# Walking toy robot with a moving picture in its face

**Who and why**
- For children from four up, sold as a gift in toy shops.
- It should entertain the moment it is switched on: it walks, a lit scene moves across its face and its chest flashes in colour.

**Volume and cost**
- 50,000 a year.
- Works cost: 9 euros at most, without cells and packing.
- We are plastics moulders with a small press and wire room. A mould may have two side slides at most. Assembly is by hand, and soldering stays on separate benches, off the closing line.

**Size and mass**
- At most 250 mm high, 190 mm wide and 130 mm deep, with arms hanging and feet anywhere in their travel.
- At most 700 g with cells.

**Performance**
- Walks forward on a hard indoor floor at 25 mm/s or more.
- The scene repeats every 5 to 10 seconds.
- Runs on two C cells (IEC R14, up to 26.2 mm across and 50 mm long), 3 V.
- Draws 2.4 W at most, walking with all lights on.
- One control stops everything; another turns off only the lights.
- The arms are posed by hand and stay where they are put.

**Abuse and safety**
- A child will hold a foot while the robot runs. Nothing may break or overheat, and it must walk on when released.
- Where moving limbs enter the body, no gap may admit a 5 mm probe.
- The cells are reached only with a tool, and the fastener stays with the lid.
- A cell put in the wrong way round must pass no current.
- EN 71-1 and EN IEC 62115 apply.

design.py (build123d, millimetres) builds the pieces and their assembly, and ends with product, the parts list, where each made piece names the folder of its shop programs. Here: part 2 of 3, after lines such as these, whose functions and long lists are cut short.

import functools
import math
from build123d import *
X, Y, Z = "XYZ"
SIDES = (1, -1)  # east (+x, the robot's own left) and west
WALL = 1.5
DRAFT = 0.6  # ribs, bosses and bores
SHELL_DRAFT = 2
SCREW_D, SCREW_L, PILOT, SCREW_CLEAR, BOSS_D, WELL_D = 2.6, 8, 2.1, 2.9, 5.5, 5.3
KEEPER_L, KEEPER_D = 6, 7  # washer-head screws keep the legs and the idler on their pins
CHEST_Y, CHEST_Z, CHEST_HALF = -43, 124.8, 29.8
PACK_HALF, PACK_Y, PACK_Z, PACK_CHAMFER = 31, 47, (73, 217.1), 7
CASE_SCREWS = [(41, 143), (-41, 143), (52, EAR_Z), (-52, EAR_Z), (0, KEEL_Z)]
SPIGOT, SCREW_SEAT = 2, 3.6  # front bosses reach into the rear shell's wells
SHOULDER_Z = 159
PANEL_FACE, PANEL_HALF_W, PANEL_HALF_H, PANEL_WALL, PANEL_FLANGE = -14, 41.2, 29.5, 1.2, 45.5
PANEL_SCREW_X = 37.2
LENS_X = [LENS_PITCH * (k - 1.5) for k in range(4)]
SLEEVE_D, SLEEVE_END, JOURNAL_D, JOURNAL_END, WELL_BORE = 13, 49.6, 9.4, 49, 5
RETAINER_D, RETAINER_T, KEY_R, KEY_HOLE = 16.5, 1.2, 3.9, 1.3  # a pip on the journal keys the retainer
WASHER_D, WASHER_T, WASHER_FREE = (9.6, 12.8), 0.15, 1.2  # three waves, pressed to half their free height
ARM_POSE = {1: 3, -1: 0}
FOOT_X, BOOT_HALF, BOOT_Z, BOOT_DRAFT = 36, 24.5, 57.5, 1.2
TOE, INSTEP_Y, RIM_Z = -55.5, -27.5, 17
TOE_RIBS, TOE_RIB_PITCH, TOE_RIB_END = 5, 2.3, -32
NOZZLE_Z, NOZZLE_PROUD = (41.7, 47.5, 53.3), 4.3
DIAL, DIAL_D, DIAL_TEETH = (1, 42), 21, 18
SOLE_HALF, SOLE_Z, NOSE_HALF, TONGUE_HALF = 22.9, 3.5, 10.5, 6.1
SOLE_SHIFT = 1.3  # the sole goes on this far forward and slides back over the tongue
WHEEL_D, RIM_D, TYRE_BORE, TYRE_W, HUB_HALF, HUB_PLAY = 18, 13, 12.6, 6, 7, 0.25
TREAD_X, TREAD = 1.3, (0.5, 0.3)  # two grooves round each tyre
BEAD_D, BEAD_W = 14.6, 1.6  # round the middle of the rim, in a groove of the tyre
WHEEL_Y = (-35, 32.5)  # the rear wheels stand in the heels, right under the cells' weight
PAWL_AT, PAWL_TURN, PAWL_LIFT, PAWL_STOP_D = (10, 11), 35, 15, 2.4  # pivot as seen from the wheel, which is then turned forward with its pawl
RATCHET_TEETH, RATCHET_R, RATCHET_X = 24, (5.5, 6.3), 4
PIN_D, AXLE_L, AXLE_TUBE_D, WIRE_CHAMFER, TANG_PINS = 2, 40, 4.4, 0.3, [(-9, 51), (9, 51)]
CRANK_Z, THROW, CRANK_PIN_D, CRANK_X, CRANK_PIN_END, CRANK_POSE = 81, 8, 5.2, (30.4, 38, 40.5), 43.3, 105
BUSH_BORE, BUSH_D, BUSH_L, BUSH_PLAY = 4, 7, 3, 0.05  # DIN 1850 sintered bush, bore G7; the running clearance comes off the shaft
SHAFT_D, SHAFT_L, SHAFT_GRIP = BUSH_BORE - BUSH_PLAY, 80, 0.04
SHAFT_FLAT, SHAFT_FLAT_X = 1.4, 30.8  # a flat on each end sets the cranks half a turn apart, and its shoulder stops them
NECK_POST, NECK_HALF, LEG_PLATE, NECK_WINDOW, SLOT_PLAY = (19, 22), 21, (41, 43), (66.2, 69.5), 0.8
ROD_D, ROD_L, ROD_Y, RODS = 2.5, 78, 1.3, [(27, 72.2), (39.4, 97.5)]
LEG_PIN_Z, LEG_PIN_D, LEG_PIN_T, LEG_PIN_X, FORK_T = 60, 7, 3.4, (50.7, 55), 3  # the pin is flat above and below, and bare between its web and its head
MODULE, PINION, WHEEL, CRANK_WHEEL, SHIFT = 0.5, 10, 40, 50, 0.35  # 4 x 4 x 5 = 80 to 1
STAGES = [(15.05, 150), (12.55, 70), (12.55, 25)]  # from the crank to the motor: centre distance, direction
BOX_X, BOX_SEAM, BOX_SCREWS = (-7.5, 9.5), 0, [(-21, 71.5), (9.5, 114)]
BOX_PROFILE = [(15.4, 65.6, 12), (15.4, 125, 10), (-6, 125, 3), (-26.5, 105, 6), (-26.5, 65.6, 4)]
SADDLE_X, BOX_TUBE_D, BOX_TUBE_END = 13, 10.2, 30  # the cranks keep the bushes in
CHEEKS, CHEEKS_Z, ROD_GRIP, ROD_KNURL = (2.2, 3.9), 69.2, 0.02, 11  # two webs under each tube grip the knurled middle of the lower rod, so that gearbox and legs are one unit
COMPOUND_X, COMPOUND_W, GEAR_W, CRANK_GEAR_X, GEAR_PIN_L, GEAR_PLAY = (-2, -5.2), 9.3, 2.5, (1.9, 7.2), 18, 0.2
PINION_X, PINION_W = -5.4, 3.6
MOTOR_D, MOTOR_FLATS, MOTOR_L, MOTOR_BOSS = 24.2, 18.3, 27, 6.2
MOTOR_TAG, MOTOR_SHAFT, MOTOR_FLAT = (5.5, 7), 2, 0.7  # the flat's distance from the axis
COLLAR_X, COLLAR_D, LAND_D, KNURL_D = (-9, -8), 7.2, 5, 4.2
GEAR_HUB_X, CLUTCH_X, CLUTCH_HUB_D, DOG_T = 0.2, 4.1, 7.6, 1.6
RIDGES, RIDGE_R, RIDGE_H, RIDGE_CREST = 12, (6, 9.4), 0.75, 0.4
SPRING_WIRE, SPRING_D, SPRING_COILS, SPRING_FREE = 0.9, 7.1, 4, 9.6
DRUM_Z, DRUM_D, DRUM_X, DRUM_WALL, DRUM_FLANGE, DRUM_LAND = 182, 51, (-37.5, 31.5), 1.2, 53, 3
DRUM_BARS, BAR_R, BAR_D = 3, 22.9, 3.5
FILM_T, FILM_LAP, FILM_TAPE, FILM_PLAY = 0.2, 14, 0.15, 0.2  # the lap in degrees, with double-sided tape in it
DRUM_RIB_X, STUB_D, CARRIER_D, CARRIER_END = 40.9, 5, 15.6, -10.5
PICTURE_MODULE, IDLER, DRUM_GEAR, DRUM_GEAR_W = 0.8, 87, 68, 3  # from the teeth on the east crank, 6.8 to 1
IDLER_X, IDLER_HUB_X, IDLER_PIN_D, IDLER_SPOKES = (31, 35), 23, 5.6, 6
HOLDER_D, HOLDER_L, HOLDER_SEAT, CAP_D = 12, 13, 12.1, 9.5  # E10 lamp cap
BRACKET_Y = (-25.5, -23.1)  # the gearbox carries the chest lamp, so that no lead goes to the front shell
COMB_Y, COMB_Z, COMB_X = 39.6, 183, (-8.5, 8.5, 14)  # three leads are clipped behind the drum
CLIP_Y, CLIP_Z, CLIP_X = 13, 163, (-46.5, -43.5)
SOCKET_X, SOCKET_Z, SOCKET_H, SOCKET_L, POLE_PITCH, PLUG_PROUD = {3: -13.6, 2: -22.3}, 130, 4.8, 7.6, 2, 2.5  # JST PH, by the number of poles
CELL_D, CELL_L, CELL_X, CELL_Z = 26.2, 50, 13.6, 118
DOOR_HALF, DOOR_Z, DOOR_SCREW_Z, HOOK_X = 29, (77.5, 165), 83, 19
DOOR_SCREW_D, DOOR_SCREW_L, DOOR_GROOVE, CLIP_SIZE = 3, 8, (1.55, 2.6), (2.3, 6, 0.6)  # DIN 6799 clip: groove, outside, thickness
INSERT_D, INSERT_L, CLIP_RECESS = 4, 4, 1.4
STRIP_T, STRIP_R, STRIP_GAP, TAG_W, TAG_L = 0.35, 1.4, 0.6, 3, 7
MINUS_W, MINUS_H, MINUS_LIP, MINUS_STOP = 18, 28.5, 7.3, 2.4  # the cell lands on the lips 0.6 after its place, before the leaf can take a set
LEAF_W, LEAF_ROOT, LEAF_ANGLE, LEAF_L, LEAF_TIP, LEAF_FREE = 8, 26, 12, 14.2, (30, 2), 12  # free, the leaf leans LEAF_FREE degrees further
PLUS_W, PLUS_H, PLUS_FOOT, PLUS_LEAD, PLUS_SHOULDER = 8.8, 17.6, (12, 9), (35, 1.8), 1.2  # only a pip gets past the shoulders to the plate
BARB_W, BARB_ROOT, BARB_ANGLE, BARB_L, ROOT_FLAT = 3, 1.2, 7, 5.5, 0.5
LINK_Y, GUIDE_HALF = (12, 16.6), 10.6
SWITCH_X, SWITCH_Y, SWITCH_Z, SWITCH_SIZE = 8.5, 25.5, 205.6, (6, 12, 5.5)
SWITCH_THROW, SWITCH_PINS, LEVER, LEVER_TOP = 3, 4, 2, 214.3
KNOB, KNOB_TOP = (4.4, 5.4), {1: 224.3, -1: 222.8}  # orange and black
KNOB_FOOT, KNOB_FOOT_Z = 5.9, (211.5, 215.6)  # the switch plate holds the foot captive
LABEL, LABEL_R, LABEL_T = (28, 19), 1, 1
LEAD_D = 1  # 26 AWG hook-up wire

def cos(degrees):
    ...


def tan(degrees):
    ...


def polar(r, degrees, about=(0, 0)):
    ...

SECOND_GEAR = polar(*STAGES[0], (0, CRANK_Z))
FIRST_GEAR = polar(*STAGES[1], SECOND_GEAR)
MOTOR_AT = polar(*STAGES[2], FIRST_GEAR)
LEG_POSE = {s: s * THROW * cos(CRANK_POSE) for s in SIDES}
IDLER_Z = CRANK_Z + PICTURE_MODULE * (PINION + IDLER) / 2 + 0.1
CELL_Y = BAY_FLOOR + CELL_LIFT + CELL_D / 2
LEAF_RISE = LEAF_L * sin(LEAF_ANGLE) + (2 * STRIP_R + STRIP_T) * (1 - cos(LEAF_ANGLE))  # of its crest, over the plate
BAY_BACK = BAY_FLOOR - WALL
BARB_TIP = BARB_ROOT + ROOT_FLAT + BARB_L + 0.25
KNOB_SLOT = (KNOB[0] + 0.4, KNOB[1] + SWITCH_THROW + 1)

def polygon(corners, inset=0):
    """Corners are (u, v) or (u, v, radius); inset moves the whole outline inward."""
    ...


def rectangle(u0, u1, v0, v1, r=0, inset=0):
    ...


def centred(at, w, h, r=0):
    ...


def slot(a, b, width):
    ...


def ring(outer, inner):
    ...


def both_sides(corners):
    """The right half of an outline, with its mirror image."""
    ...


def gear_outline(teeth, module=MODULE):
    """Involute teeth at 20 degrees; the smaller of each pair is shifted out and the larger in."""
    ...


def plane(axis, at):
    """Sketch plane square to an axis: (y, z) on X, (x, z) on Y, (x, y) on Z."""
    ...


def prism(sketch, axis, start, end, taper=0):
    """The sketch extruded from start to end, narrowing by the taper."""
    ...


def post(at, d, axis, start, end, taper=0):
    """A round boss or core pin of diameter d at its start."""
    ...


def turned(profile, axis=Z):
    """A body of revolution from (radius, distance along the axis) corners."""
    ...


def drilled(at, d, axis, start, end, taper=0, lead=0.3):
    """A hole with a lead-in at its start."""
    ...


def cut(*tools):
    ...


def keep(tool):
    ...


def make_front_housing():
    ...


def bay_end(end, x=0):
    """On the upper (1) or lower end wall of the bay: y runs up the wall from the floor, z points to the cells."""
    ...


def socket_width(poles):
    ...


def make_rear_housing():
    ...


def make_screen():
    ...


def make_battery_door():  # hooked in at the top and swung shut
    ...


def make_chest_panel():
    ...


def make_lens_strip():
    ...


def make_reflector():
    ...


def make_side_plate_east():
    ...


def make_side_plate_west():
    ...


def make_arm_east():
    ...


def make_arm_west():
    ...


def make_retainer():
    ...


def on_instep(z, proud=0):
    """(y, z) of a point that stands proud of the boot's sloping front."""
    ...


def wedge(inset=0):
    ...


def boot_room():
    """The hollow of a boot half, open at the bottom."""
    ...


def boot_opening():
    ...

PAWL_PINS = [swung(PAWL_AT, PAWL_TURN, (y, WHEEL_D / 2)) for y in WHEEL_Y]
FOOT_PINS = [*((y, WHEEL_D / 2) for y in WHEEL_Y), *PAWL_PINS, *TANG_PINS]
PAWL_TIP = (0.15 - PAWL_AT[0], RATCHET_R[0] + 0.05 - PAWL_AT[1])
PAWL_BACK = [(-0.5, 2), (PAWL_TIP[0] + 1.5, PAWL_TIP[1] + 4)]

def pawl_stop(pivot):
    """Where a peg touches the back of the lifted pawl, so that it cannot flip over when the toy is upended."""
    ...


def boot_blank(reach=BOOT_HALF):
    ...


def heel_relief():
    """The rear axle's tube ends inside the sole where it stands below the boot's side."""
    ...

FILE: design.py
def make_boot_half_east():
    with BuildPart() as boot:
        add(boot_blank())
        fillet([e for e in boot.faces().sort_by(Axis.X)[-1].edges() if e.center().Z > RIM_Z + 5], 1.4)
        # Toe ribs, which run round on to the side
        levels = [(RIM_Z + 0.5 + k * TOE_RIB_PITCH + rise, proud) for k in range(TOE_RIBS) for rise, proud in ((0, 0.1), (0.5, 0.8), (1.3, 0.8), (1.8, 0.1))]
        plans = []
        for z, proud in levels:
            y, x = on_instep(z, proud)[0], BOOT_HALF + 0.05 + 0.55 * proud
            plans.append(plane(Z, z) * polygon([(0, y), (x, y + x * tan(1.4), 1.8), (x, TOE_RIB_END), (0, TOE_RIB_END + 1)]))
        loft(plans, ruled=True)
        # Wedge with three nozzles
        add(wedge())
        nozzle = turned([(0, 6), (2.8, 6), (2.6, 12.6), (1.7, 13.6), (1.1, 17.6), (0.7, 18), (0, 18)], X)
        add([Pos(0, *on_instep(z, NOZZLE_PROUD)) * nozzle for z in NOZZLE_Z])
        # Dial on its groove, side pad and two dashes
        cut(post(DIAL, DIAL_D + 5, X, BOOT_HALF + 1, BOOT_HALF - 0.4, 10), prism(centred((DIAL[0], 33), 1.2, 47), X, BOOT_HALF + 0.2, BOOT_HALF - 0.4, 10))
        cog = [polar(DIAL_D / 2 + rise, (k + step) * 360 / DIAL_TEETH, DIAL) for k in range(DIAL_TEETH) for step, rise in ((0, -0.5), (0.25, 0.6), (0.6, 0.6), (0.85, -0.5))]
        add(prism(polygon(cog), X, BOOT_HALF - 0.5, BOOT_HALF + 2.2))
        cut(post(DIAL, 15, X, BOOT_HALF + 2.3, BOOT_HALF + 1, 25))
        add(prism(polygon([polar(5.5, a, DIAL) for a in (90, 210, 330)]), X, BOOT_HALF + 0.9, BOOT_HALF + 1.7, 15))
        add(prism(polygon([(35.5, 17.8), (35.5, 27.8), (13.5, 27.8), (10, 25.4), (10, 20.2), (13.5, 17.8)]), X, BOOT_HALF - 0.2, BOOT_HALF + 0.6, 15))
        add(prism(polygon([(BOOT_HALF, 19.5), (BOOT_HALF + 1.3, 21.5), (BOOT_HALF + 1.3, 27.5), (BOOT_HALF, 29.5)]), Z, 18.3, 27.3))
        add([prism(slot((18.5, z), (22, z), 1.8), X, BOOT_HALF - 0.2, BOOT_HALF + 0.7, 20) for z in (48.5, 52)])
        cut(boot_room(), boot_opening())
        # Tongue that hooks the sole and shows at the toe
        tongue = [(-54.3, RIM_Z + 0.8), (-53.1, 5.4), (-54.7, 5.4), (-54.5, 3.7), (-51.6, 3.7), (-52.95, RIM_Z + 0.8)]
        add(prism(polygon(tongue), X, 0, TONGUE_HALF, DRAFT))
        # Tubes for axles, pawls and the leg, and a stop over each pawl
        add([post(at, AXLE_TUBE_D, X, HUB_HALF + HUB_PLAY, BOOT_HALF - 1, -DRAFT) - heel_relief() for at in FOOT_PINS])
        add([post(pawl_stop(at), PAWL_STOP_D, X, RATCHET_X, BOOT_HALF - 1, -DRAFT) for at in PAWL_PINS])
        cut(*[drilled(at, PIN_D + 0.25, X, HUB_HALF + HUB_PLAY, AXLE_L / 2 + 0.3, DRAFT * 0.85) for at in FOOT_PINS])
    return boot.part


def make_boot_half_west():
    with BuildPart() as boot:
        add(make_boot_half_east())
        mirror(about=Plane.YZ, mode=Mode.REPLACE)
    return boot.part


@functools.cache
def sole_body(inset=0):
    with BuildPart() as body:
        add(prism(rectangle(-SOLE_HALF, SOLE_HALF, -70, 60, inset=inset), Z, RIM_Z, SOLE_Z + inset, DRAFT))
        keep(prism(polygon([(-54.6, RIM_Z), (-50, SOLE_Z), (35, SOLE_Z), (42.6, RIM_Z), (42.6, 30), (-54.6, 30)], inset), X, -30, 30))
        add(prism(rectangle(-NOSE_HALF, NOSE_HALF, -55.9, -40, inset=inset), Z, RIM_Z, SOLE_Z + inset, 4.5))
    return body.part


def sole_notch():
    return prism(rectangle(-TONGUE_HALF - 0.3, TONGUE_HALF + 0.3, -60, -49.4), Z, 0, 5.5, DRAFT)


def axle_notches():
    """The rear one slopes with the boot's edge."""
    return [prism(polygon([(y - 2.7, 6.3), (y + knee + SOLE_SHIFT, 6.3), (y + reach + SOLE_SHIFT, 10.3), (y + reach + 0.2 + SOLE_SHIFT, RIM_Z + 1), (y - 3, RIM_Z + 1)]), X, -30, 30)
            for y, knee, reach in zip(WHEEL_Y, (2.7, -1.6), (2.8, 2.1))]


def make_sole():
    with BuildPart() as sole:
        add(sole_body())
        add([prism(centred((s * (TONGUE_HALF + 1.8), -51.5), 2.8, 6.2), Z, SOLE_Z + 0.5, SOLE_Z - 1, 8) for s in SIDES])
        cut(sole_body(1.3), sole_notch())
        # Windows for the wheels and notches for the axle tubes
        cut(*[prism(rectangle(-HUB_HALF - 0.8, HUB_HALF + 0.8, y - WHEEL_D / 2, y + WHEEL_D / 2 + 0.3 + SOLE_SHIFT, 1), Z, SOLE_Z - 1, RIM_Z) for y in WHEEL_Y])
        cut(*axle_notches())
    return sole.part


def wheel_pocket():
    return prism(ring(RIM_D / 2 - 1.3, 2.3), X, -TYRE_W / 2, TYRE_W / 2, 1)


def make_wheel():
    teeth = [polar(r, 90 + 360 * k / RATCHET_TEETH) for k in range(RATCHET_TEETH) for r in RATCHET_R]
    with BuildPart() as wheel:
        add(turned([(0, -HUB_HALF), (2.15, -HUB_HALF), (2.3, -TYRE_W / 2), (RIM_D / 2 - 0.3, -TYRE_W / 2), (RIM_D / 2, -TYRE_W / 2 + 0.5), (RIM_D / 2, -BEAD_W / 2),
                    (BEAD_D / 2 - 0.3, -BEAD_W / 2), (BEAD_D / 2, 0.3 - BEAD_W / 2), (BEAD_D / 2, BEAD_W / 2), (RIM_D / 2, BEAD_W / 2), (RIM_D / 2, RATCHET_X), (0, RATCHET_X)], X))
        add(prism(polygon(teeth), X, RATCHET_X, HUB_HALF - 0.2))
        add(post((0, 0), 4.4, X, RATCHET_X, HUB_HALF))
        cut(wheel_pocket(), *[post((0, 0), PIN_D + 0.15, X, TYRE_W / 2, s * HUB_HALF, -DRAFT) for s in SIDES])
    return wheel.part


def make_tyre():
    with BuildPart() as tyre:
        add(turned([(TYRE_BORE / 2, -TYRE_W / 2), (WHEEL_D / 2, -TYRE_W / 2, 0.6), (WHEEL_D / 2, TYRE_W / 2, 0.6), (TYRE_BORE / 2, TYRE_W / 2)], X))
        cut(*[prism(ring(WHEEL_D, WHEEL_D / 2 - TREAD[1]), X, s * TREAD_X - TREAD[0] / 2, s * TREAD_X + TREAD[0] / 2) for s in SIDES])
        # Stretched over the rim; this groove takes its bead
        cut(post((0, 0), BEAD_D - 0.2, X, -BEAD_W / 2, BEAD_W / 2))
    return tyre.part


def make_pawl():
    with BuildPart() as pawl:
        add([post((0, 0), 4.8, X, RATCHET_X + 0.6, s * HUB_HALF, DRAFT) for s in SIDES])
        add(prism(polygon([PAWL_TIP, (PAWL_TIP[0] + 2.2, PAWL_TIP[1] + 1.1), (0.8, -1.8), *PAWL_BACK, (PAWL_TIP[0], PAWL_TIP[1] + 1.3)]), X, RATCHET_X + 0.6, HUB_HALF - 0.2))
        cut(*[post((0, 0), PIN_D + 0.15, X, RATCHET_X + 0.6, s * HUB_HALF, -DRAFT) for s in SIDES])
    return pawl.part


def wire(d, length, end=WIRE_CHAMFER):
    """A straight length of wire with chamfered ends, from z = 0."""
    with BuildPart() as pin:
        Cylinder(d / 2, length, align=(Align.CENTER, Align.CENTER, Align.MIN))
        chamfer(pin.edges().filter_by(GeomType.CIRCLE), end)
    return pin.part


def make_axle():
    return wire(PIN_D, AXLE_L)


def make_guide_rod():
    return wire(ROD_D, ROD_L)


def shaft_profile():
    """(radius, x): west journal, collar for the spring, land for the gear, knurled seat for the dog, east journal."""
    r, end, c, seat_end = SHAFT_D / 2, SHAFT_L / 2, WIRE_CHAMFER, BOX_X[1] - WALL
    return [(0, -end), (r - c, -end), (r, c - end), (r, COLLAR_X[0]), (COLLAR_D / 2, COLLAR_X[0]), (COLLAR_D / 2, COLLAR_X[1]), (LAND_D / 2, COLLAR_X[1]), (LAND_D / 2, CLUTCH_X),
            (KNURL_D / 2, CLUTCH_X), (KNURL_D / 2, seat_end), (r, seat_end + 0.4), (r, end - c), (r - c, end), (0, end)]


def crank_flat(side, at=SHAFT_FLAT):
    return prism(rectangle(-SHAFT_D, SHAFT_D, at, SHAFT_D), X, side * SHAFT_FLAT_X, side * (SHAFT_L / 2 + 1))


def make_crankshaft():
    with BuildPart() as shaft:
        add(turned(shaft_profile(), X))
        cut(*[crank_flat(s) for s in SIDES])
    return shaft.part


def leg_bores(way):
    """Through one end wall: the two guide bores, and the window that the housing's floor passes."""
    ends = way * (NECK_HALF + 1), way * (NECK_HALF - 3.5)
    return [*(drilled(at, ROD_D + 0.25, Y, way * NECK_HALF, ends[1]) for at in RODS), prism(rectangle(NECK_POST[1], LEG_PLATE[0], *NECK_WINDOW), Y, *ends, DRAFT)]


def make_leg():
    """East leg as drawn; turned half round it is the west one. Only its neck and pin show."""
    inner, outer = LEG_PLATE
    floor, top = BOOT_Z + 0.1, RODS[1][1] + 4
    with BuildPart() as leg:
        add(prism(polygon(both_sides([(13, 46.5, 3), (13, floor), (NECK_HALF, floor), (NECK_HALF, top, 1)])), X, inner, outer))
        neck = both_sides([(NECK_HALF, floor), (NECK_HALF, RODS[0][1] + 3.2), (NECK_HALF - 2.6, RODS[0][1] + 3.2), (NECK_HALF - 2.6, floor + 1.8)])
        add(prism(polygon(neck), X, inner, NECK_POST[0], DRAFT))
        add([prism(centred((s * (NECK_HALF - 1.5), RODS[1][1]), 3, 6, 1), X, inner, RODS[1][0] - 3, DRAFT) for s in SIDES])
        add([post(at, 5.2, X, inner, FOOT_X - HUB_HALF, DRAFT) for at in TANG_PINS])
        add([prism(rectangle(y - 1, y + 1, z, floor + 1), X, inner, FOOT_X - HUB_HALF, DRAFT) for y, z in TANG_PINS])
        # Pin for the side plate's fork, on a flat web; its head keeps the fork on
        add([prism(slot((-reach, LEG_PIN_Z), (reach, LEG_PIN_Z), d), X, start, end, DRAFT)
             for reach, d, start, end in ((4.2, LEG_PIN_T + 0.3, outer, LEG_PIN_X[0]), (3.8, LEG_PIN_T + 0.1, LEG_PIN_X[1], LEG_PIN_X[1] + 1.6))])
        pin = turned([(0, LEG_PIN_X[0]), (LEG_PIN_D / 2 + 0.5, LEG_PIN_X[0]), (LEG_PIN_D / 2, LEG_PIN_X[0] + 0.5), (LEG_PIN_D / 2, LEG_PIN_X[1]), (0, LEG_PIN_X[1])], X)
        half, edge = LEG_PIN_T / 2, LEG_PIN_T / 2 - LEG_PIN_D * tan(DRAFT)
        flats = polygon(both_sides([(0, -half), (LEG_PIN_D, -edge), (LEG_PIN_D, edge), (0, half)]))
        add(Pos(0, 0, LEG_PIN_Z) * (pin & prism(flats, X, *LEG_PIN_X)))
        # Upright slot for the crank pin, between two lightening windows
        cut(prism(slot((0, CRANK_Z - THROW - 0.6), (0, CRANK_Z + THROW + 0.6), CRANK_PIN_D + 0.25), X, inner - 1, outer + 1))
        cut(*[prism(rectangle(s * 9, s * 15, 72, 93, 2), X, inner - 1, outer + 1) for s in SIDES])
        cut(*[post(at, PIN_D + 0.02, X, outer, FOOT_X - HUB_HALF, -DRAFT) for at in TANG_PINS], *leg_bores(1), *leg_bores(-1))
    return leg.part


# Gearbox

def motor_outline(grow=0):
    with BuildSketch() as sketch:
        Circle(MOTOR_D / 2 + grow)
        Rectangle(MOTOR_FLATS + 2 * grow, 40, mode=Mode.INTERSECT)
    return sketch.face()


def box_room(side):
    return prism(polygon(BOX_PROFILE, WALL), X, BOX_SEAM, BOX_X[side > 0] - side * WALL, DRAFT)


def crank_bore(side):
    """On the west side it also takes the shaft's collar."""
    bore = post((0, CRANK_Z), BUSH_BORE + 1.6, X, side * (BOX_TUBE_END - BUSH_L), BOX_SEAM, -DRAFT)
    return bore if side > 0 else bore.fuse(post((0, CRANK_Z), COLLAR_D + 0.8, X, COLLAR_X[0] - GEAR_PLAY, BOX_SEAM, -DRAFT))


def rod_seat(side):
    return drilled((side * RODS[0][0], RODS[0][1]), ROD_D - ROD_GRIP, Y, -CHEEKS[1], CHEEKS[1] + 0.5, lead=0.5)


def lamp_seat():
    return post((0, CHEST_Z), HOLDER_SEAT, Y, BRACKET_Y[0] - 1, BRACKET_Y[1] + 1)


def idler_cores():
    at = (0, IDLER_Z)
    return [post(at, IDLER_PIN_D, X, BOX_SEAM + 5, IDLER_HUB_X - 2, DRAFT), post(at, SCREW_CLEAR, X, IDLER_HUB_X - 2, IDLER_X[1] - KEEPER_L - 0.5, DRAFT)]


def gear_pin_spans(side):
    """For each gear: its axis, the thrust face beside it and the floor under its pin."""
    return [(at, x + (COMPOUND_W + GEAR_PLAY if side > 0 else -GEAR_PLAY), sum(BOX_X) / 2 + side * (GEAR_PIN_L / 2 + 0.2)) for at, x in zip((SECOND_GEAR, FIRST_GEAR), COMPOUND_X)]


def gearbox_half(side):
    """Shell, half of the chest lamp's bracket, crankshaft bearing, webs for the lower rod and bosses for the two gear pins."""
    outer, crank, end = BOX_X[side > 0], (0, CRANK_Z), side * BOX_TUBE_END
    with BuildPart() as half:
        add(prism(polygon(BOX_PROFILE), X, BOX_SEAM, outer, DRAFT))
        add(prism(rectangle(*BRACKET_Y, BOX_PROFILE[3][1] - 3, CHEST_Z + HOLDER_D / 2 + 2), X, BOX_SEAM, outer, DRAFT))
        cut(box_room(side), lamp_seat())
        add([post(crank, BOX_TUBE_D + 1.6, X, outer, side * (SADDLE_X - 0.75), DRAFT), post(crank, BOX_TUBE_D + 0.02, X, side * (SADDLE_X - 1), side * (SADDLE_X + 1.5), DRAFT),
             post(crank, BOX_TUBE_D - 0.4, X, side * SADDLE_X, end, DRAFT)])
        add([prism(rectangle(s * CHEEKS[0], s * CHEEKS[1], CHEEKS_Z, CRANK_Z - 1.5), X, outer, end, DRAFT) for s in SIDES])
        cut(crank_bore(side), drilled(crank, BUSH_D - 0.06, X, end, end - side * BUSH_L, lead=0.2), rod_seat(side))
        for at, face, floor in gear_pin_spans(side):
            add([post(at, 3.8, X, face, outer, -DRAFT), post(at, 4.4, X, outer, floor + side, DRAFT)])
    return half.part


def gear_pin_seats(side):
    return [drilled(at, PIN_D + 2 * abs(floor - face) * tan(DRAFT), X, face, floor, DRAFT, 0.15) for at, face, floor in gear_pin_spans(side)]


def make_gearbox_case():
    with BuildPart() as case:
        add(gearbox_half(-1))
        add(prism(Pos(*MOTOR_AT) * motor_outline(1.55), X, BOX_X[0], BOX_X[0] - 12, 1))
        cut(prism(Pos(*MOTOR_AT) * motor_outline(0.02), X, BOX_X[0], BOX_X[0] - 13, -DRAFT), drilled(MOTOR_AT, MOTOR_BOSS - 0.08, X, BOX_X[0], BOX_X[0] + 2))
        add([post(at, BOSS_D, X, BOX_X[1] - WALL, BOX_X[0] + 1, -DRAFT) for at in BOX_SCREWS])
        cut(*[drilled(at, PILOT + 0.1, X, BOX_X[1] - WALL, BOX_X[0] + WALL, DRAFT) for at in BOX_SCREWS], *gear_pin_seats(-1))
    return case.part


def make_gearbox_cover():
    with BuildPart() as cover:
        add(gearbox_half(1))
        # Post that keeps the pinion on its shaft
        add(post(MOTOR_AT, 3, X, PINION_X + PINION_W + 0.3, BOX_X[1] - 1, -DRAFT))
        cut(*[post(at, SCREW_CLEAR, X, BOX_X[1] - 2, BOX_X[1] + 1) for at in BOX_SCREWS], *gear_pin_seats(1))
        # Post for the idler
        at, shoulder, end = (0, IDLER_Z), IDLER_HUB_X - GEAR_PLAY / 2, IDLER_X[1] + GEAR_PLAY / 2
        add([post(at, IDLER_PIN_D + 2.8, X, BOX_X[1], shoulder, DRAFT), post(at, IDLER_PIN_D, X, shoulder, end, DRAFT)])
        cut(*idler_cores(), drilled(at, PILOT, X, end, IDLER_HUB_X))
    return cover.part


def shaft_flat(start, end):
    return prism(rectangle(MOTOR_FLAT, 2, -2, 2), X, start, end)


def make_pinion():
    with BuildPart() as pinion:
        add(prism(gear_outline(PINION), X, 0, PINION_W))
        cut(drilled((0, 0), MOTOR_SHAFT - 0.02, X, 0, PINION_W, lead=0.2) - shaft_flat(0.3, PINION_W))
    return pinion.part


def make_compound_gear():
    with BuildPart() as gear:
        add([prism(gear_outline(WHEEL), X, 0, GEAR_W), prism(gear_outline(PINION), X, GEAR_W, COMPOUND_W)])
        cut(drilled((0, 0), PIN_D + 0.12, X, 0, COMPOUND_W, lead=0.2))
    return gear.part


def clutch_ridges(grow=0):
    """On the face of the dog, pointing west."""
    crest = RIDGE_CREST / 2 + grow
    section = polygon([(CLUTCH_X + 0.2, -crest - RIDGE_H - 0.2), (CLUTCH_X + 0.2, crest + RIDGE_H + 0.2), (CLUTCH_X - RIDGE_H - grow, crest - grow), (CLUTCH_X - RIDGE_H - grow, grow - crest)])
    ridge = prism(section, Y, RIDGE_R[0] - 5 * grow, RIDGE_R[1] + 5 * grow)
    return [Rot(360 * k / RIDGES, 0, 0) * ridge for k in range(RIDGES)]


def make_crank_gear():
    with BuildPart() as gear:
        add([prism(gear_outline(CRANK_WHEEL), X, *CRANK_GEAR_X), post((0, 0), CLUTCH_HUB_D + 0.4, X, CRANK_GEAR_X[0], GEAR_HUB_X, DRAFT)])
        cut(post((0, 0), 2 * RIDGE_R[1] + 1.6, X, CRANK_GEAR_X[1], CLUTCH_X, 2), *clutch_ridges(0.03))
        cut(drilled((0, 0), LAND_D + 0.12, X, GEAR_HUB_X, CRANK_GEAR_X[1], lead=0.2))
    return gear.part


def make_clutch_dog():
    end = BOX_X[1] - WALL - GEAR_PLAY
    with BuildPart() as dog:
        add([post((0, 0), 2 * RIDGE_R[1] + 0.6, X, CLUTCH_X, CLUTCH_X + DOG_T), post((0, 0), CLUTCH_HUB_D, X, CLUTCH_X, end, DRAFT)])
        add(clutch_ridges())
        cut(drilled((0, 0), KNURL_D - SHAFT_GRIP, X, CLUTCH_X, end, lead=0.15))
    return dog.part


def make_clutch_spring():
    with BuildPart() as spring:
        Cylinder(SPRING_D / 2, GEAR_HUB_X - COLLAR_X[1], align=(Align.CENTER, Align.CENTER, Align.MIN))
        Hole(SPRING_D / 2 - SPRING_WIRE)
    return spring.part


def make_crank():
    """One mould for both sides; the teeth on the east one drive the picture."""
    hub, disc, face = CRANK_X
    r = CRANK_PIN_D / 2
    with BuildPart() as crank:
        add([post((0, 0), 2 * THROW + 6, X, disc, face), prism(gear_outline(PINION, PICTURE_MODULE), X, hub, disc)])
        add(Pos(0, THROW, 0) * turned([(0, face), (r, face), (r, CRANK_PIN_END - 0.3), (r - 0.3, CRANK_PIN_END), (0, CRANK_PIN_END)], X))
        cut(drilled((0, 0), SHAFT_D - SHAFT_GRIP, X, hub, face) - crank_flat(1), drilled((THROW, 0), PILOT, X, CRANK_PIN_END, disc, lead=0.2))
    return crank.part



def make_idler_gear():
    west, east = IDLER_X
    rim = PICTURE_MODULE * (IDLER / 2 - 1.25 - SHIFT) - 1.3
    with BuildPart() as gear:
        add(prism(gear_outline(IDLER, PICTURE_MODULE), X, west, east))
        cut(post((0, 0), 2 * rim, X, east, west, -2))
        add([Rot(360 * k / IDLER_SPOKES, 0, 0) * prism(rectangle(0, rim + 0.5, -1.2, 1.2), X, east, east - 1.8) for k in range(IDLER_SPOKES)])
        add(post((0, 0), IDLER_PIN_D + 2.8, X, east, IDLER_HUB_X, DRAFT))
        cut(drilled((0, 0), IDLER_PIN_D + 0.12, X, IDLER_HUB_X, east, DRAFT))
    return gear.part


BARS = [polar(BAR_R, 360 * k / DRUM_BARS) for k in range(DRUM_BARS)]
BAR_END = DRUM_X[1] + DRUM_GEAR_W - DRUM_WALL


def make_drum():
    """A wheel with a parallel land for the film, and bars that reach to the gear between the scenes."""
    web = DRUM_X[0] + DRUM_WALL
    with BuildPart() as drum:
        add([post((0, 0), DRUM_FLANGE, X, web, DRUM_X[0]), prism(ring(DRUM_D / 2, DRUM_D / 2 - DRUM_WALL), X, web, web + DRUM_LAND)])
        add(post((0, 0), CARRIER_D + 3.2, X, DRUM_X[0], 0.9 - DRUM_RIB_X, 1))
        add([post(at, BAR_D, X, web, BAR_END, DRAFT) for at in BARS])
        cut(post((0, 0), CARRIER_D + 0.25, X, web, -DRUM_RIB_X, -DRAFT))
    return drum.part


def drum_gear_room():
    web, shoulder, bore = BAR_END, DRUM_RIB_X - 0.9, DRUM_D / 2 - DRUM_WALL
    return turned([(0, shoulder + 2), (1.2, shoulder + 2), (1.3, shoulder - 1.5), (2.4, shoulder - 1.5), (2.6, web), (bore - 0.1, web), (bore, DRUM_X[1] - DRUM_LAND), (0, DRUM_X[1] - DRUM_LAND)], X)


def make_drum_gear():
    land, face, shoulder = DRUM_X[1] - DRUM_LAND, DRUM_X[1] + DRUM_GEAR_W, DRUM_RIB_X - 0.9
    with BuildPart() as gear:
        add([prism(gear_outline(DRUM_GEAR, PICTURE_MODULE), X, DRUM_X[1], face), post((0, 0), DRUM_D, X, DRUM_X[1], land)])
        add(turned([(0, face), (4, face), (3.8, shoulder), (STUB_D / 2, shoulder), (STUB_D / 2, shoulder + 2.8), (STUB_D / 2 - 0.4, shoulder + 3.2), (0, shoulder + 3.2)], X))
        cut(drum_gear_room())
        add([post(at, 4.6, X, BAR_END, land, DRAFT) for at in BARS])
        cut(*[drilled(at, BAR_D + 0.08 - 2 * (land - DRUM_X[0] - DRUM_WALL) * tan(DRAFT), X, land, BAR_END, DRAFT) for at in BARS])
    return gear.part


FILM_W = DRUM_X[1] - DRUM_X[0] - DRUM_WALL - 2 * FILM_PLAY
FILM_TURNS = [(180, DRUM_D / 2), 1.2 * FILM_T, (180 + FILM_LAP, (DRUM_D + FILM_T + FILM_TAPE) / 2)]  # its second half rises over the first end


def make_film():
    """A flat print, as it lies wrapped round the two lands with its lap taped."""
    with BuildPart() as film:
        add(bent_strip((0, -DRUM_D / 2 - FILM_T), 0, FILM_TURNS, FILM_W, FILM_W / 2, FILM_T))
    return film.part


def make_lamp_carrier():
    outer = -DRUM_RIB_X - 0.8
    with BuildPart() as tube:
        add(turned([(HOLDER_SEAT / 2 + 0.35, outer - 1.4), (CARRIER_D / 2 + 2, outer - 1.4), (CARRIER_D / 2 + 2, outer), (CARRIER_D / 2, outer), (CARRIER_D / 2, outer + 2.5),
                    (CARRIER_D / 2 - 0.35, CARRIER_END), (HOLDER_SEAT / 2, CARRIER_END)], X))
        cut(prism(rectangle(CARRIER_D / 2 + 0.4, CARRIER_D, -0.9, 0.9), X, outer, outer - 2))
    return tube.part


# Contacts and controls

def bent_strip(start, heading, moves, width, at=0, t=STRIP_T):
    """A strip whose underside leaves start (y, z) along heading; moves are lengths and (angle, inside radius) bends, upward if positive."""
    point, faces = Vector(start), []
    for move in moves:
        way, up = Vector(polar(1, heading)), Vector(polar(1, heading + 90))
        if isinstance(move, tuple):
            turn, r = move
            centre = point + up * (r + t if turn > 0 else -r)
            arcs = [[centre + (p - centre).rotate(Axis.Z, turn * f) for f in (0, 0.5, 1)] for p in (point, point + up * t)]
            edges = [*(Edge.make_three_point_arc(*a) for a in arcs), *(Edge.make_line(arcs[0][k], arcs[1][k]) for k in (0, 2))]
            faces.append(Face(Wire(edges)))
            point, heading = arcs[0][2], heading + turn
        else:
            faces.append(polygon([(p.X, p.Y) for p in (point, point + way * move, point + way * move + up * t, point + up * t)]))
            point += way * move
    return [prism(face, X, at - width / 2, at + width / 2) for face in faces]


LEAF = [ROOT_FLAT, (-LEAF_ANGLE, STRIP_R), LEAF_L, (LEAF_TIP[0], STRIP_R), LEAF_TIP[1]]
BARB = [ROOT_FLAT, (-BARB_ANGLE, STRIP_R), BARB_L]
LEAD_IN = [(-PLUS_LEAD[0], STRIP_R), PLUS_LEAD[1]]
TAG = [(TAG_W / 2, -TAG_L, 0.5), (TAG_W / 2, 0)]
MINUS_EDGE = [(MINUS_W / 2, 0, 0.5), (MINUS_W / 2, MINUS_H, 0.5)]
BARB_WINDOW = [(BARB_W / 2 + STRIP_GAP, BARB_ROOT), (BARB_W / 2 + STRIP_GAP, BARB_TIP + STRIP_GAP)]
LEAF_WINDOW = [BARB_WINDOW[0], (BARB_WINDOW[0][0], BARB_TIP), (LEAF_W / 2 + STRIP_GAP, BARB_TIP), (LEAF_W / 2 + STRIP_GAP, LEAF_ROOT)]


def plus_edge(top=PLUS_H):
    return [(PLUS_FOOT[0] / 2, 0, 0.5), (PLUS_FOOT[0] / 2, PLUS_FOOT[1], 0.5), (PLUS_W / 2, PLUS_FOOT[1]), (PLUS_W / 2, top)]


def bridge_outline(top=PLUS_H):
    """A minus plate on the east and a plus plate on the west, with a link between them."""
    east = [(CELL_X + x, *rest) for x, *rest in both_sides(MINUS_EDGE)]
    west = [(x - CELL_X, *rest) for x, *rest in both_sides(plus_edge(top))]
    near, far = CELL_X - MINUS_W / 2, PLUS_W / 2 - CELL_X
    return [*east[:3], (near, LINK_Y[1]), (far, LINK_Y[1]), *west[3:], *west[:3], (far, LINK_Y[0]), (near, LINK_Y[0]), east[3]]

def lance_minus(x=0):
    """The leaf hangs from the mouth of the bay, so that a cell meets only its ramp; its root stands above the guides, and the plate's two rails spring with it."""
    cut(Pos(x, 0, 0) * prism(polygon(both_sides(LEAF_WINDOW)), Z, -1, 1))
    add([*bent_strip((LEAF_ROOT, STRIP_T), 180, LEAF, LEAF_W, x), *bent_strip((BARB_ROOT, 0), 0, BARB, BARB_W, x)])


def lance_plus(x=0):
    cut(Pos(x, 0, 0) * prism(polygon(both_sides(BARB_WINDOW)), Z, -1, 1))
    add([*bent_strip((PLUS_H, 0), 0, LEAD_IN, PLUS_W, x), *bent_strip((BARB_ROOT, 0), 0, BARB, BARB_W, x)])


def make_plus_terminal():
    with BuildPart() as contact:
        add(prism(polygon(both_sides(TAG + plus_edge())), Z, 0, STRIP_T))
        lance_plus()
    return contact.part


def make_minus_terminal():
    with BuildPart() as contact:
        add(prism(polygon(both_sides(TAG + MINUS_EDGE)), Z, 0, STRIP_T))
        lance_minus()
    return contact.part


def make_bridge():
    with BuildPart() as contact:
        add(prism(polygon(bridge_outline()), Z, 0, STRIP_T))
        lance_minus(CELL_X)
        lance_plus(-CELL_X)
    return contact.part


def switch_knob(top):
    with BuildPart() as knob:
        add(prism(centred((0, 0), KNOB_FOOT, KNOB[1] + 0.2, 0.5), Z, *KNOB_FOOT_Z, DRAFT))
        add(prism(centred((0, 0), *KNOB, 0.7), Z, KNOB_FOOT_Z[1], top, DRAFT))
        chamfer(knob.faces().sort_by(Axis.Z)[-1].edges(), 0.4)
        cut(prism(centred((0, 0), LEVER - 0.02, LEVER - 0.02), Z, KNOB_FOOT_Z[0], LEVER_TOP), post((0, 0), 1.7, Z, LEVER_TOP, top - 4, DRAFT))
    return knob.part


def make_orange_knob():
    return switch_knob(KNOB_TOP[1])


def make_black_knob():
    return switch_knob(KNOB_TOP[-1])


def make_switch_plate():
    with BuildPart() as label:
        add(prism(centred((0, 0), *LABEL, LABEL_R), Z, 0, LABEL_T))
        cut(*[prism(centred((s * SWITCH_X, 0), *KNOB_SLOT, LABEL_R / 2), Z, -1, 2) for s in SIDES])
    return label.part


# Bought parts

def make_motor_can():
    """Flat-sided can with its end cap and two solder tags; the shaft leaves along +x."""
    with BuildPart() as can:
        add(prism(motor_outline(), X, 0, -MOTOR_L))
        add([post((0, 0), MOTOR_BOSS, X, 0, 1.6), post((0, 0), 10, X, -MOTOR_L, -MOTOR_L - 2)])
        add([prism(centred((s * MOTOR_TAG[0], MOTOR_TAG[1]), 2, 0.4), X, -MOTOR_L, -MOTOR_L - 4) for s in SIDES])
        cut(post((0, 0), MOTOR_SHAFT + 0.06, X, 2, -MOTOR_L - 3), post((0, 0), 15.6, X, -2, 2 - MOTOR_L))
    return can.part


def make_motor_rotor():
    with BuildPart() as rotor:
        add([post((0, 0), MOTOR_SHAFT, X, -MOTOR_L - 1.9, 5.7), post((0, 0), 15, X, -4, -17), post((0, 0), 4, X, -17, 2.1 - MOTOR_L), post((0, 0), 4, X, -2.1, -4)])
        cut(shaft_flat(2.4, 6))
    return rotor.part


def make_capacitor():
    """A ceramic disc with its leads bent on to the motor's tags."""
    with BuildPart() as part:
        add(post((0, 5), 5, X, -1, 1))
        for s in SIDES:
            add(prism(polygon([(s * (MOTOR_TAG[0] + 0.3), 0), (s * (MOTOR_TAG[0] - 0.5), 0), (s * 1.2, 3.6), (s * 1.6, 4)]), X, -0.25, 0.25))
    return part.part


def make_fuse():
    """A resettable disc fuse; its leads lie on z = 0."""
    with BuildPart() as part:
        add(post((0, -4.5), 7.4, Z, -1.1, 1.9))
        add([prism(centred((s * 2.5, 0.4), 0.8, 0.8), Y, -3, 3.5) for s in SIDES])
    return part.part


def make_lamp_holder():
    """Panel holder for an E10 cap; its flange bears on z = 0."""
    with BuildPart() as holder:
        add(turned([(0, 1.5 - HOLDER_L), (HOLDER_D / 2 - 0.4, 1.5 - HOLDER_L), (HOLDER_D / 2, 2 - HOLDER_L), (HOLDER_D / 2, 0), (7, 0), (7, 1.5), (CAP_D / 2, 1.5), (CAP_D / 2, -8.5), (0, -8.5)]))
        add([prism(centred((s * 2.5, 0), 0.4, 2.5), Z, 1.5 - HOLDER_L, -2.5 - HOLDER_L) for s in SIDES])
    return holder.part


def make_bulb():
    with BuildPart() as bulb:
        add(turned([(0, -8.5), (2, -8.5), (CAP_D / 2, -6.5), (CAP_D / 2, 3.5), (3.8, 4), (3.8, 7), (0, 7)]))
        with Locations((0, 0, 9.5)):
            Sphere(5.5)
    return bulb.part


def make_cell():
    with BuildPart() as cell:
        add(turned([(0, -CELL_L / 2), (CELL_D / 2, -CELL_L / 2, 1), (CELL_D / 2, CELL_L / 2 - 1.5, 1), (3.5, CELL_L / 2 - 1.5), (3.5, CELL_L / 2), (0, CELL_L / 2)]))
    return cell.part


def make_switch():
    with BuildPart() as switch:
        Box(*SWITCH_SIZE, align=(Align.CENTER, Align.CENTER, Align.MIN))
        cut(prism(centred((0, 0), LEVER + 0.1, LEVER + SWITCH_THROW), Z, SWITCH_SIZE[2] - 2.5, 9))
        add([prism(centred((0, k * SWITCH_PINS), 1, 0.4), Z, 0, -3) for k in (-1, 0, 1)])
    return switch.part


def make_switch_lever():
    with BuildPart() as lever:
        add(prism(centred((0, 0), LEVER, LEVER), Z, SWITCH_SIZE[2] - 2.45, LEVER_TOP - SWITCH_Z))
    return lever.part


def make_screw():
    with BuildPart() as screw:
        add(turned([(0, -SCREW_L), (0.25, -SCREW_L), (SCREW_D / 2, 2.08 - SCREW_L), (SCREW_D / 2, 0), (2.45, 0), (2.45, 1.25), (1.65, 2.16), (0, 2.16)]))
        cut(*[prism(centred((0, 0), *size), Z, 1.1, 3) for size in ((2.6, 0.6), (0.6, 2.6))])
    return screw.part


def make_keeper_screw():
    with BuildPart() as screw:
        add(turned([(0, -KEEPER_L), (0.9, -KEEPER_L), (SCREW_D / 2, 0.6 - KEEPER_L), (SCREW_D / 2, 0), (KEEPER_D / 2, 0), (KEEPER_D / 2, 0.6), (2.3, 0.7), (2.2, 1.4), (1.5, 2.1), (0, 2.1)]))
        cut(*[prism(centred((0, 0), *size), Z, 1, 3) for size in ((2.6, 0.6), (0.6, 2.6))])
    return screw.part


def make_door_screw():
    """A pan head screw with a groove for the clip that keeps it in the door."""
    r, neck = DOOR_SCREW_D / 2, CLIP_SIZE[0] / 2
    with BuildPart() as screw:
        add(turned([(0, -DOOR_SCREW_L), (r - 0.35, -DOOR_SCREW_L), (r, 0.35 - DOOR_SCREW_L), (r, -DOOR_GROOVE[1]), (neck, -DOOR_GROOVE[1]), (neck, -DOOR_GROOVE[0]), (r, -DOOR_GROOVE[0]),
                    (r, 0), (2.8, 0), (2.8, 1.1), (1.6, 2.4), (0, 2.4)]))
        cut(*[prism(centred((0, 0), *size), Z, 1, 3) for size in ((2.8, 0.7), (0.7, 2.8))])
    return screw.part


def make_door_clip():
    """Open toward +x."""
    groove, outside, t = CLIP_SIZE
    with BuildPart() as clip:
        add(prism(ring(outside / 2, groove / 2), Z, 0, t))
        cut(prism(polygon([(0, -0.97), (1, -0.97), (outside, -3), (outside, 3), (1, 0.97), (0, 0.97)]), Z, -1, 1))
    return clip.part


def make_insert():
    with BuildPart() as insert:
        add(prism(ring(INSERT_D / 2, DOOR_SCREW_D / 2), Z, -INSERT_L, 0))
    return insert.part


def plug_nose(poles, grip=0):
    """With the key that lets it in one way round only."""
    w, h = socket_width(poles) - 1.2 + grip, SOCKET_H - 1.2 + grip
    return prism(polygon(both_sides([(w / 2, -h / 2), (w / 2, h / 2), (0.6, h / 2), (0.6, SOCKET_H / 2)])), Y, -SOCKET_L, 4.8 - SOCKET_L)


def make_socket(poles):
    """Its back lies on y = 0, and its pins stand up."""
    with BuildPart() as socket:
        add(prism(centred((0, 0), socket_width(poles), SOCKET_H), Y, 0, -SOCKET_L))
        add([prism(centred(((k - (poles - 1) / 2) * POLE_PITCH, -1.5), 0.5, 0.5), Z, 0, SOCKET_H / 2 + 3) for k in range(poles)])
        cut(plug_nose(poles))
    return socket.part


def make_plug(poles):
    with BuildPart() as plug:
        add([plug_nose(poles, 0.04), prism(centred((0, 0), socket_width(poles), SOCKET_H), Y, -SOCKET_L, -SOCKET_L - PLUG_PROUD)])
    return plug.part


def make_wave_washer():
    """As it sits between retainer and sleeve."""
    rise = (SLEEVE_END - JOURNAL_END - WASHER_T) / 2
    rims = [Edge.make_spline([Vector(*polar(d / 2, a), rise * (1 - cos(3 * a))) for a in range(0, 360, 15)], periodic=True) for d in WASHER_D]
    with BuildPart() as washer:
        add(Solid.extrude(Face.make_surface_from_curves(*rims), (0, 0, WASHER_T)))
    return washer.part


def make_bush():
    with BuildPart() as bush:
        Cylinder(BUSH_D / 2, BUSH_L, align=(Align.CENTER, Align.CENTER, Align.MIN))
        chamfer(bush.edges().filter_by(GeomType.CIRCLE), 0.2)
        Hole(BUSH_BORE / 2)
    return bush.part


def make_gear_pin():
    return wire(PIN_D, GEAR_PIN_L, 0.2)


# Places

def facing(at, way, across=None):
    """Sets a part's z axis along way, and its x axis across."""
    return Location(Plane(at, x_dir=across, z_dir=way))


def meshed(angle, teeth, direction, own=PINION):
    """The turn of a gear with its own teeth that lies in that direction from a wheel standing at angle."""
    return direction + 180 + 180 / own + (direction - angle) * teeth / own


if __name__ == "__main__":
    second_turn = meshed(CRANK_POSE, CRANK_WHEEL, STAGES[0][1])
    first_turn = meshed(second_turn, WHEEL, STAGES[1][1])
    motor_turn = meshed(first_turn, WHEEL, STAGES[2][1])
    idler_turn = meshed(CRANK_POSE, PINION, 90, IDLER)
    crank_axis, drum_axis = Pos(0, 0, CRANK_Z) * Rot(CRANK_POSE, 0, 0), Pos(0, 0, DRUM_Z) * Rot(meshed(idler_turn, IDLER, 90, DRUM_GEAR), 0, 0)
    flip = {1: Rot(0, 0, 0), -1: Rot(0, 0, 180)}
    foot = {s: Pos(s * FOOT_X, LEG_POSE[s], 0) for s in SIDES}
    swing = {s: math.degrees(math.atan(LEG_POSE[s] / (SHOULDER_Z - LEG_PIN_Z))) for s in SIDES}
    chest = Pos(0, CHEST_Y, CHEST_Z)
    lens = [chest * Pos(x, PANEL_FACE + PANEL_WALL, 0) for x in LENS_X]
    picture_lamp, chest_lamp = facing((CARRIER_END, 0, DRUM_Z), (1, 0, 0), (0, 1, 0)), facing((0, BRACKET_Y[0], CHEST_Z), (0, -1, 0), (1, 0, 0))
    wheels = [foot[s] * Pos(0, y, WHEEL_D / 2) * Rot(PAWL_TURN, 0, 0) for s in SIDES for y in WHEEL_Y]
    knob_y = SWITCH_Y + SWITCH_THROW / 2  # off
    motor_tag = lambda s: (BOX_X[0] - MOTOR_L - 4, MOTOR_AT[0] + s * MOTOR_TAG[0], MOTOR_AT[1] + MOTOR_TAG[1])
    cell_fuse = bay_end(1, CELL_X) * Pos(2.5, -TAG_L - 0.5, STRIP_T)
    motor_fuse = Pos(motor_tag(1)) * Pos(-1.7, 2.5, 0.2) * Rot(0, 0, 180)
    sockets = {n: Pos(x, BAY_BACK, SOCKET_Z) for n, x in SOCKET_X.items()}
    shoulder = {s: Pos(0, 0, SHOULDER_Z) * Rot(-ARM_POSE[s], 0, 0) for s in SIDES}
    strip, screw, holder, bulb = make_lens_strip(), make_screw(), make_lamp_holder(), make_bulb()
    boot_east, boot_west, sole, leg, wheel, tyre, pawl, axle = make_boot_half_east(), make_boot_half_west(), make_sole(), make_leg(), make_wheel(), make_tyre(), make_pawl(), make_axle()
    rod, gear, gear_pin, crank, retainer, washer = make_guide_rod(), make_compound_gear(), make_gear_pin(), make_crank(), make_retainer(), make_wave_washer()
    bush, keeper, fuse, cell, switch, lever = make_bush(), make_keeper_screw(), make_fuse(), make_cell(), make_switch(), make_switch_lever()
    assembly = Compound(children=[
        Pos(0, 0, 0) * make_rear_housing(),  # Rear housing-1
        Pos(0, 0, 0) * make_front_housing(),  # Front housing-1
        Pos(0, 0, 0) * make_screen(),  # Screen-1
        chest * Rot(0, 180, 0) * make_chest_panel(),  # Chest panel-1
        lens[0] * strip,  # Green lens strip-1
        lens[1] * strip,  # Red lens strip-1
        lens[2] * strip,  # Blue lens strip-1
        lens[3] * strip,  # Yellow lens strip-1
        chest * Pos(0, WALL, 0) * make_reflector(),  # Reflector-1
        Pos(0, PACK_Y, 0) * make_battery_door(),  # Battery door-1
        Pos(0, 0, SHOULDER_Z) * Rot(swing[1], 0, 0) * make_side_plate_east(),  # Side plate east-1
        Pos(0, 0, SHOULDER_Z) * Rot(swing[-1], 0, 0) * make_side_plate_west(),  # Side plate west-1
        shoulder[1] * make_arm_east(),  # Arm east-1
        shoulder[-1] * make_arm_west(),  # Arm west-1
        *[facing((s * JOURNAL_END, 0, SHOULDER_Z), (s, 0, 0)) * washer for s in SIDES],  # Wave washer
        *[shoulder[s] * facing((s * JOURNAL_END, 0, 0), (-s, 0, 0), (0, 0, 1)) * retainer for s in SIDES],  # Retainer
        *[facing((s * (JOURNAL_END - RETAINER_T), 0, SHOULDER_Z), (-s, 0, 0)) * screw for s in SIDES],  # Shoulder screw
        *[Pos(0, LEG_POSE[s], 0) * flip[s] * leg for s in SIDES],  # Leg
        *[foot[s] * boot_east for s in SIDES],  # Boot half east
        *[foot[s] * boot_west for s in SIDES],  # Boot half west
        *[foot[s] * sole for s in SIDES],  # Sole
        *[at * wheel for at in wheels],  # Wheel
        *[at * tyre for at in wheels],  # Tyre
        *[at * Pos(0, *PAWL_AT) * pawl for at in wheels],  # Pawl
        *[foot[s] * facing((-AXLE_L / 2, y, z), (1, 0, 0)) * axle for s in SIDES for y, z in FOOT_PINS],  # Axle
        *[facing((s * x, ROD_Y - ROD_L / 2, z), (0, 1, 0)) * rod for s in SIDES for x, z in RODS],  # Guide rod
        Pos(0, 0, 0) * make_gearbox_case(),  # Gearbox case-1
        Pos(0, 0, 0) * make_gearbox_cover(),  # Gearbox cover-1
        *[facing((s * BOX_TUBE_END, 0, CRANK_Z), (-s, 0, 0)) * bush for s in SIDES],  # Bush
        *[facing((BOX_X[1], y, z), (1, 0, 0)) * screw for y, z in BOX_SCREWS],  # Gearbox screw
        Pos(BOX_X[0], *MOTOR_AT) * make_motor_can(),  # Motor can-1
        Pos(BOX_X[0], *MOTOR_AT) * Rot(motor_turn, 0, 0) * make_motor_rotor(),  # Motor rotor-1
        Pos(BOX_X[0] - MOTOR_L - 1.5, MOTOR_AT[0], MOTOR_AT[1] + MOTOR_TAG[1] + 0.2) * make_capacitor(),  # Capacitor-1
        motor_fuse * fuse,  # Motor fuse-1
        Pos(PINION_X, *MOTOR_AT) * Rot(motor_turn, 0, 0) * make_pinion(),  # Pinion-1
        Pos(COMPOUND_X[1], *FIRST_GEAR) * Rot(first_turn, 0, 0) * gear,  # Compound gear-1
        Pos(COMPOUND_X[0], *SECOND_GEAR) * Rot(second_turn, 0, 0) * gear,  # Compound gear-2
        *[facing(((sum(BOX_X) - GEAR_PIN_L) / 2, y, z), (1, 0, 0)) * gear_pin for y, z in (FIRST_GEAR, SECOND_GEAR)],  # Gear pin
        crank_axis * make_crank_gear(),  # Crank gear-1
        crank_axis * make_clutch_dog(),  # Clutch dog-1
        facing((COLLAR_X[1], 0, CRANK_Z), (1, 0, 0)) * make_clutch_spring(),  # Clutch spring-1
        crank_axis * make_crankshaft(),  # Crankshaft-1
        *[crank_axis * flip[s] * crank for s in SIDES],  # Crank
        *[crank_axis * flip[s] * facing((CRANK_PIN_END, THROW, 0), (1, 0, 0)) * keeper for s in SIDES],  # Crank screw
        Pos(0, 0, IDLER_Z) * Rot(idler_turn, 0, 0) * make_idler_gear(),  # Idler gear-1
        facing((IDLER_X[1] + GEAR_PLAY / 2, 0, IDLER_Z), (1, 0, 0)) * keeper,  # Idler screw-1
        drum_axis * make_drum(),  # Drum-1
        drum_axis * make_drum_gear(),  # Drum gear-1
        drum_axis * Pos(DRUM_X[1] - FILM_PLAY - FILM_W, 0, 0) * Rot(90, 0, 0) * make_film(),  # Picture film-1
        Pos(0, 0, DRUM_Z) * make_lamp_carrier(),  # Lamp carrier-1
        *[at * holder for at in (picture_lamp, chest_lamp)],  # Lamp holder
        picture_lamp * bulb,  # Picture bulb-1
        chest_lamp * bulb,  # Chest bulb-1
        bay_end(1, CELL_X) * make_plus_terminal(),  # Plus terminal-1
        bay_end(1, -CELL_X) * make_minus_terminal(),  # Minus terminal-1
        bay_end(-1) * make_bridge(),  # Battery bridge-1
        *[Pos(s * CELL_X, CELL_Y, CELL_Z + s * LEAF_RISE / 2) * Rot(0, 90 - 90 * s, 0) * cell for s in SIDES],  # Cell
        cell_fuse * fuse,  # Fuse-1
        sockets[3] * make_socket(3),  # Drive socket-1
        sockets[3] * make_plug(3),  # Drive plug-1
        sockets[2] * make_socket(2),  # Lamp socket-1
        sockets[2] * make_plug(2),  # Lamp plug-1
        *[Pos(s * SWITCH_X, SWITCH_Y, SWITCH_Z) * switch for s in SIDES],  # Switch
        *[Pos(s * SWITCH_X, knob_y, SWITCH_Z) * lever for s in SIDES],  # Switch lever
        Pos(SWITCH_X, knob_y, 0) * make_orange_knob(),  # Orange knob-1
        Pos(-SWITCH_X, knob_y, 0) * make_black_knob(),  # Black knob-1
        Pos(0, SWITCH_Y, PACK_Z[1] - SWITCH_Y * tan(SHELL_DRAFT)) * Rot(-SHELL_DRAFT, 0, 0) * make_switch_plate(),  # Switch plate-1
        *[facing((x, SCREW_SEAT, z), (0, 1, 0)) * screw for x, z in CASE_SCREWS],  # Housing screw
        *[facing((s * PANEL_SCREW_X, CHEST_Y + WALL + PANEL_WALL, CHEST_Z), (0, 1, 0)) * screw for s in SIDES],  # Panel screw
        facing((0, PACK_Y + WALL, DOOR_SCREW_Z), (0, 1, 0)) * make_door_screw(),  # Door screw-1
        facing((0, PACK_Y + WALL - DOOR_GROOVE[0], DOOR_SCREW_Z), (0, -1, 0), (0, 0, 1)) * make_door_clip(),  # Door clip-1
        facing((0, PACK_Y - CLIP_RECESS, DOOR_SCREW_Z), (0, 1, 0)) * make_insert(),  # Door insert-1
    ])

    def moulded(folder, material, finish):
        return {"folder": folder, "material": material, "finish": finish}

    def copies(name, *numbers):
        return [f"{name}-{n}" for n in numbers]

    def put(names, way, travel):
        return {"put": [names] if isinstance(names, str) else names, "from": way, "travel": travel}

    def hinge(name, on, moves, at, **more):
        return {"name": name, "type": "hinge", "on": on, "moves": moves, "at": list(at), "axis": [1, 0, 0], **more}

    BLUE, RED, CREAM, BLACK, WHITE = "#17408f plastic", "#dc3f2a plastic", "#ece7c4 plastic", "#222426 plastic", "#f2f2ee plastic"
    POM = "acetal (POM)"
    EAST, WEST, FRONT, BACK, UP, DOWN = [1, 0, 0], [-1, 0, 0], [0, -1, 0], [0, 1, 0], [0, 0, 1], [0, 0, -1]
    MOTOR, SWITCH, TAPPING = "DC motor 280 flat can 3 V 0.7 A 6290 rpm", "slide switch SPDT 6 V 3 A", f"TAPPING {SCREW_D}x{SCREW_L}"
    lamp_thread = {"d": CAP_D, "pitch": 1.81, "from": [0, 0, 1.5], "to": [0, 0, -6.5]}
    strips = [f"{colour} lens strip-1" for colour in ("Green", "Red", "Blue", "Yellow")]
    limbs = [(1, "east", 1), (-1, "west", 2)]  # side, name, number of its copies
    rollers = [(f"{end} wheel {side}", f"{end} pawl {side}", side, 2 * n - 1 + k, (s * FOOT_X, LEG_POSE[s] + WHEEL_Y[k], WHEEL_D / 2))
               for s, side, n in limbs for k, end in enumerate(("front", "rear"))]
    axles = {n: copies("Axle", *range(6 * n - 5, 6 * n + 1)) for n in (1, 2)}
    switches = [(1, "main switch", 1, "Orange knob-1"), (-1, "lamp switch", 2, "Black knob-1")]

    def lead(colour, *points):
        """Points are (x, y, z, direction)."""
        return {"d": LEAD_D, "finish": f"{colour} plastic", "through": [["body", list(p[:3]), p[3]] for p in points]}

    pin = lambda s, k: (s * SWITCH_X, SWITCH_Y + k * SWITCH_PINS, SWITCH_Z - 3)
    picture_tag = lambda s: (CARRIER_END - HOLDER_L - 2.5, s * 2.5, DRUM_Z)
    chest_tag = lambda s: (s * 2.5, BRACKET_Y[0] + HOLDER_L + 2.5, CHEST_Z)
    minus_tag = tuple((bay_end(1, -CELL_X) * Pos(0, 1.5 - TAG_L, STRIP_T)).position)
    fuse_lead = lambda at, s: tuple((at * Pos(s * 2.5, 2.5, 0.8)).position)
    pole = lambda n, k: SOCKET_X[n] + (k - (n - 1) / 2) * POLE_PITCH  # counted from the west
    socket_pin = lambda n, k: (pole(n, k), BAY_BACK - 1.5, SOCKET_Z + SOCKET_H / 2 + 3)
    plug_pin = lambda n, k: (pole(n, k), BAY_BACK - SOCKET_L - PLUG_PROUD, SOCKET_Z)
    comb = lambda k, way: (COMB_X[k], COMB_Y, COMB_Z, way)
    clip = lambda k: (CLIP_X[k], CLIP_Y, CLIP_Z, DOWN)
    keeper_screw = {"bought": f"washer head tapping screw {SCREW_D} x {KEEPER_L}", "material": "steel", "finish": "zinc steel", "grams": 0.4,
                    "threads": [{"male": True, "d": SCREW_D, "pitch": -0.9, "from": [0, 0, 0], "to": [0, 0, -KEEPER_L]}]}
    contact = lambda folder: {"folder": folder, "material": "spring steel", "finish": "nickel", "flexible": True}
    contacts = ["Plus terminal-1", "Minus terminal-1", "Battery bridge-1"]

    product = {
        "name": "Battery toy robot with picture screen",
        "yearly": 50000,
        "pieces": {
            "Rear housing": moulded("rear_housing", "ABS", BLUE),
            "Front housing": moulded("front_housing", "ABS", BLUE),
            "Battery door": moulded("battery_door", "ABS", BLUE),
            "Screen": moulded("screen", "ABS", "#dcdcc8 plastic"),
            "Chest panel": moulded("chest_panel", "ABS", "chrome"),
            "Green lens strip": moulded("lens_strip", "PS", "#14a832 plastic"),
            "Red lens strip": moulded("lens_strip", "PS", "#7c0c14 plastic"),
            "Blue lens strip": moulded("lens_strip", "PS", "#12287c plastic"),
            "Yellow lens strip": moulded("lens_strip", "PS", "#c0a412 plastic"),
            "Reflector": moulded("reflector", "ABS", WHITE),
            "Side plate east": moulded("side_plate_east", "ABS", RED),
            "Side plate west": moulded("side_plate_west", "ABS", RED),
            "Arm east": moulded("arm_east", "ABS", CREAM),
            "Arm west": moulded("arm_west", "ABS", CREAM),
            "Leg": moulded("leg", "ABS", BLACK),
            "Boot half east": moulded("boot_half_east", "ABS", BLACK),
            "Boot half west": moulded("boot_half_west", "ABS", BLACK),
            "Sole": moulded("sole", "ABS", RED),
            "Wheel": moulded("wheel", POM, BLACK),
            "Tyre": moulded("tyre", "rubber NR", "black rubber"),
            "Pawl": moulded("pawl", POM, WHITE),
            "Gearbox case": moulded("gearbox_case", "ABS", "#b9b9b0 plastic"),
            "Gearbox cover": moulded("gearbox_cover", "ABS", "#b9b9b0 plastic"),
            "Pinion": moulded("pinion", POM, WHITE),
            "Compound gear": moulded("compound_gear", POM, WHITE),
            "Crank gear": moulded("crank_gear", POM, WHITE),
            "Crank": moulded("crank", POM, WHITE),
            "Clutch dog": moulded("clutch_dog", POM, WHITE),
            "Idler gear": moulded("idler_gear", POM, WHITE),
            "Drum": moulded("drum", "ABS", "clear"),
            "Drum gear": moulded("drum_gear", "ABS", WHITE),
            "Lamp carrier": moulded("lamp_carrier", "ABS", WHITE),
            "Orange knob": moulded("orange_knob", "ABS", "#f57d1e plastic"),
            "Black knob": moulded("black_knob", "ABS", BLACK),
            "Switch plate": {"folder": "switch_plate", "material": "PVC", "finish": "#55585e plastic"},
            "Picture film": {"folder": "film", "material": "PET", "finish": "clear", "flexible": True},
            "Retainer": {"folder": "retainer", "material": "galvanised steel DX51D", "finish": "zinc steel"},
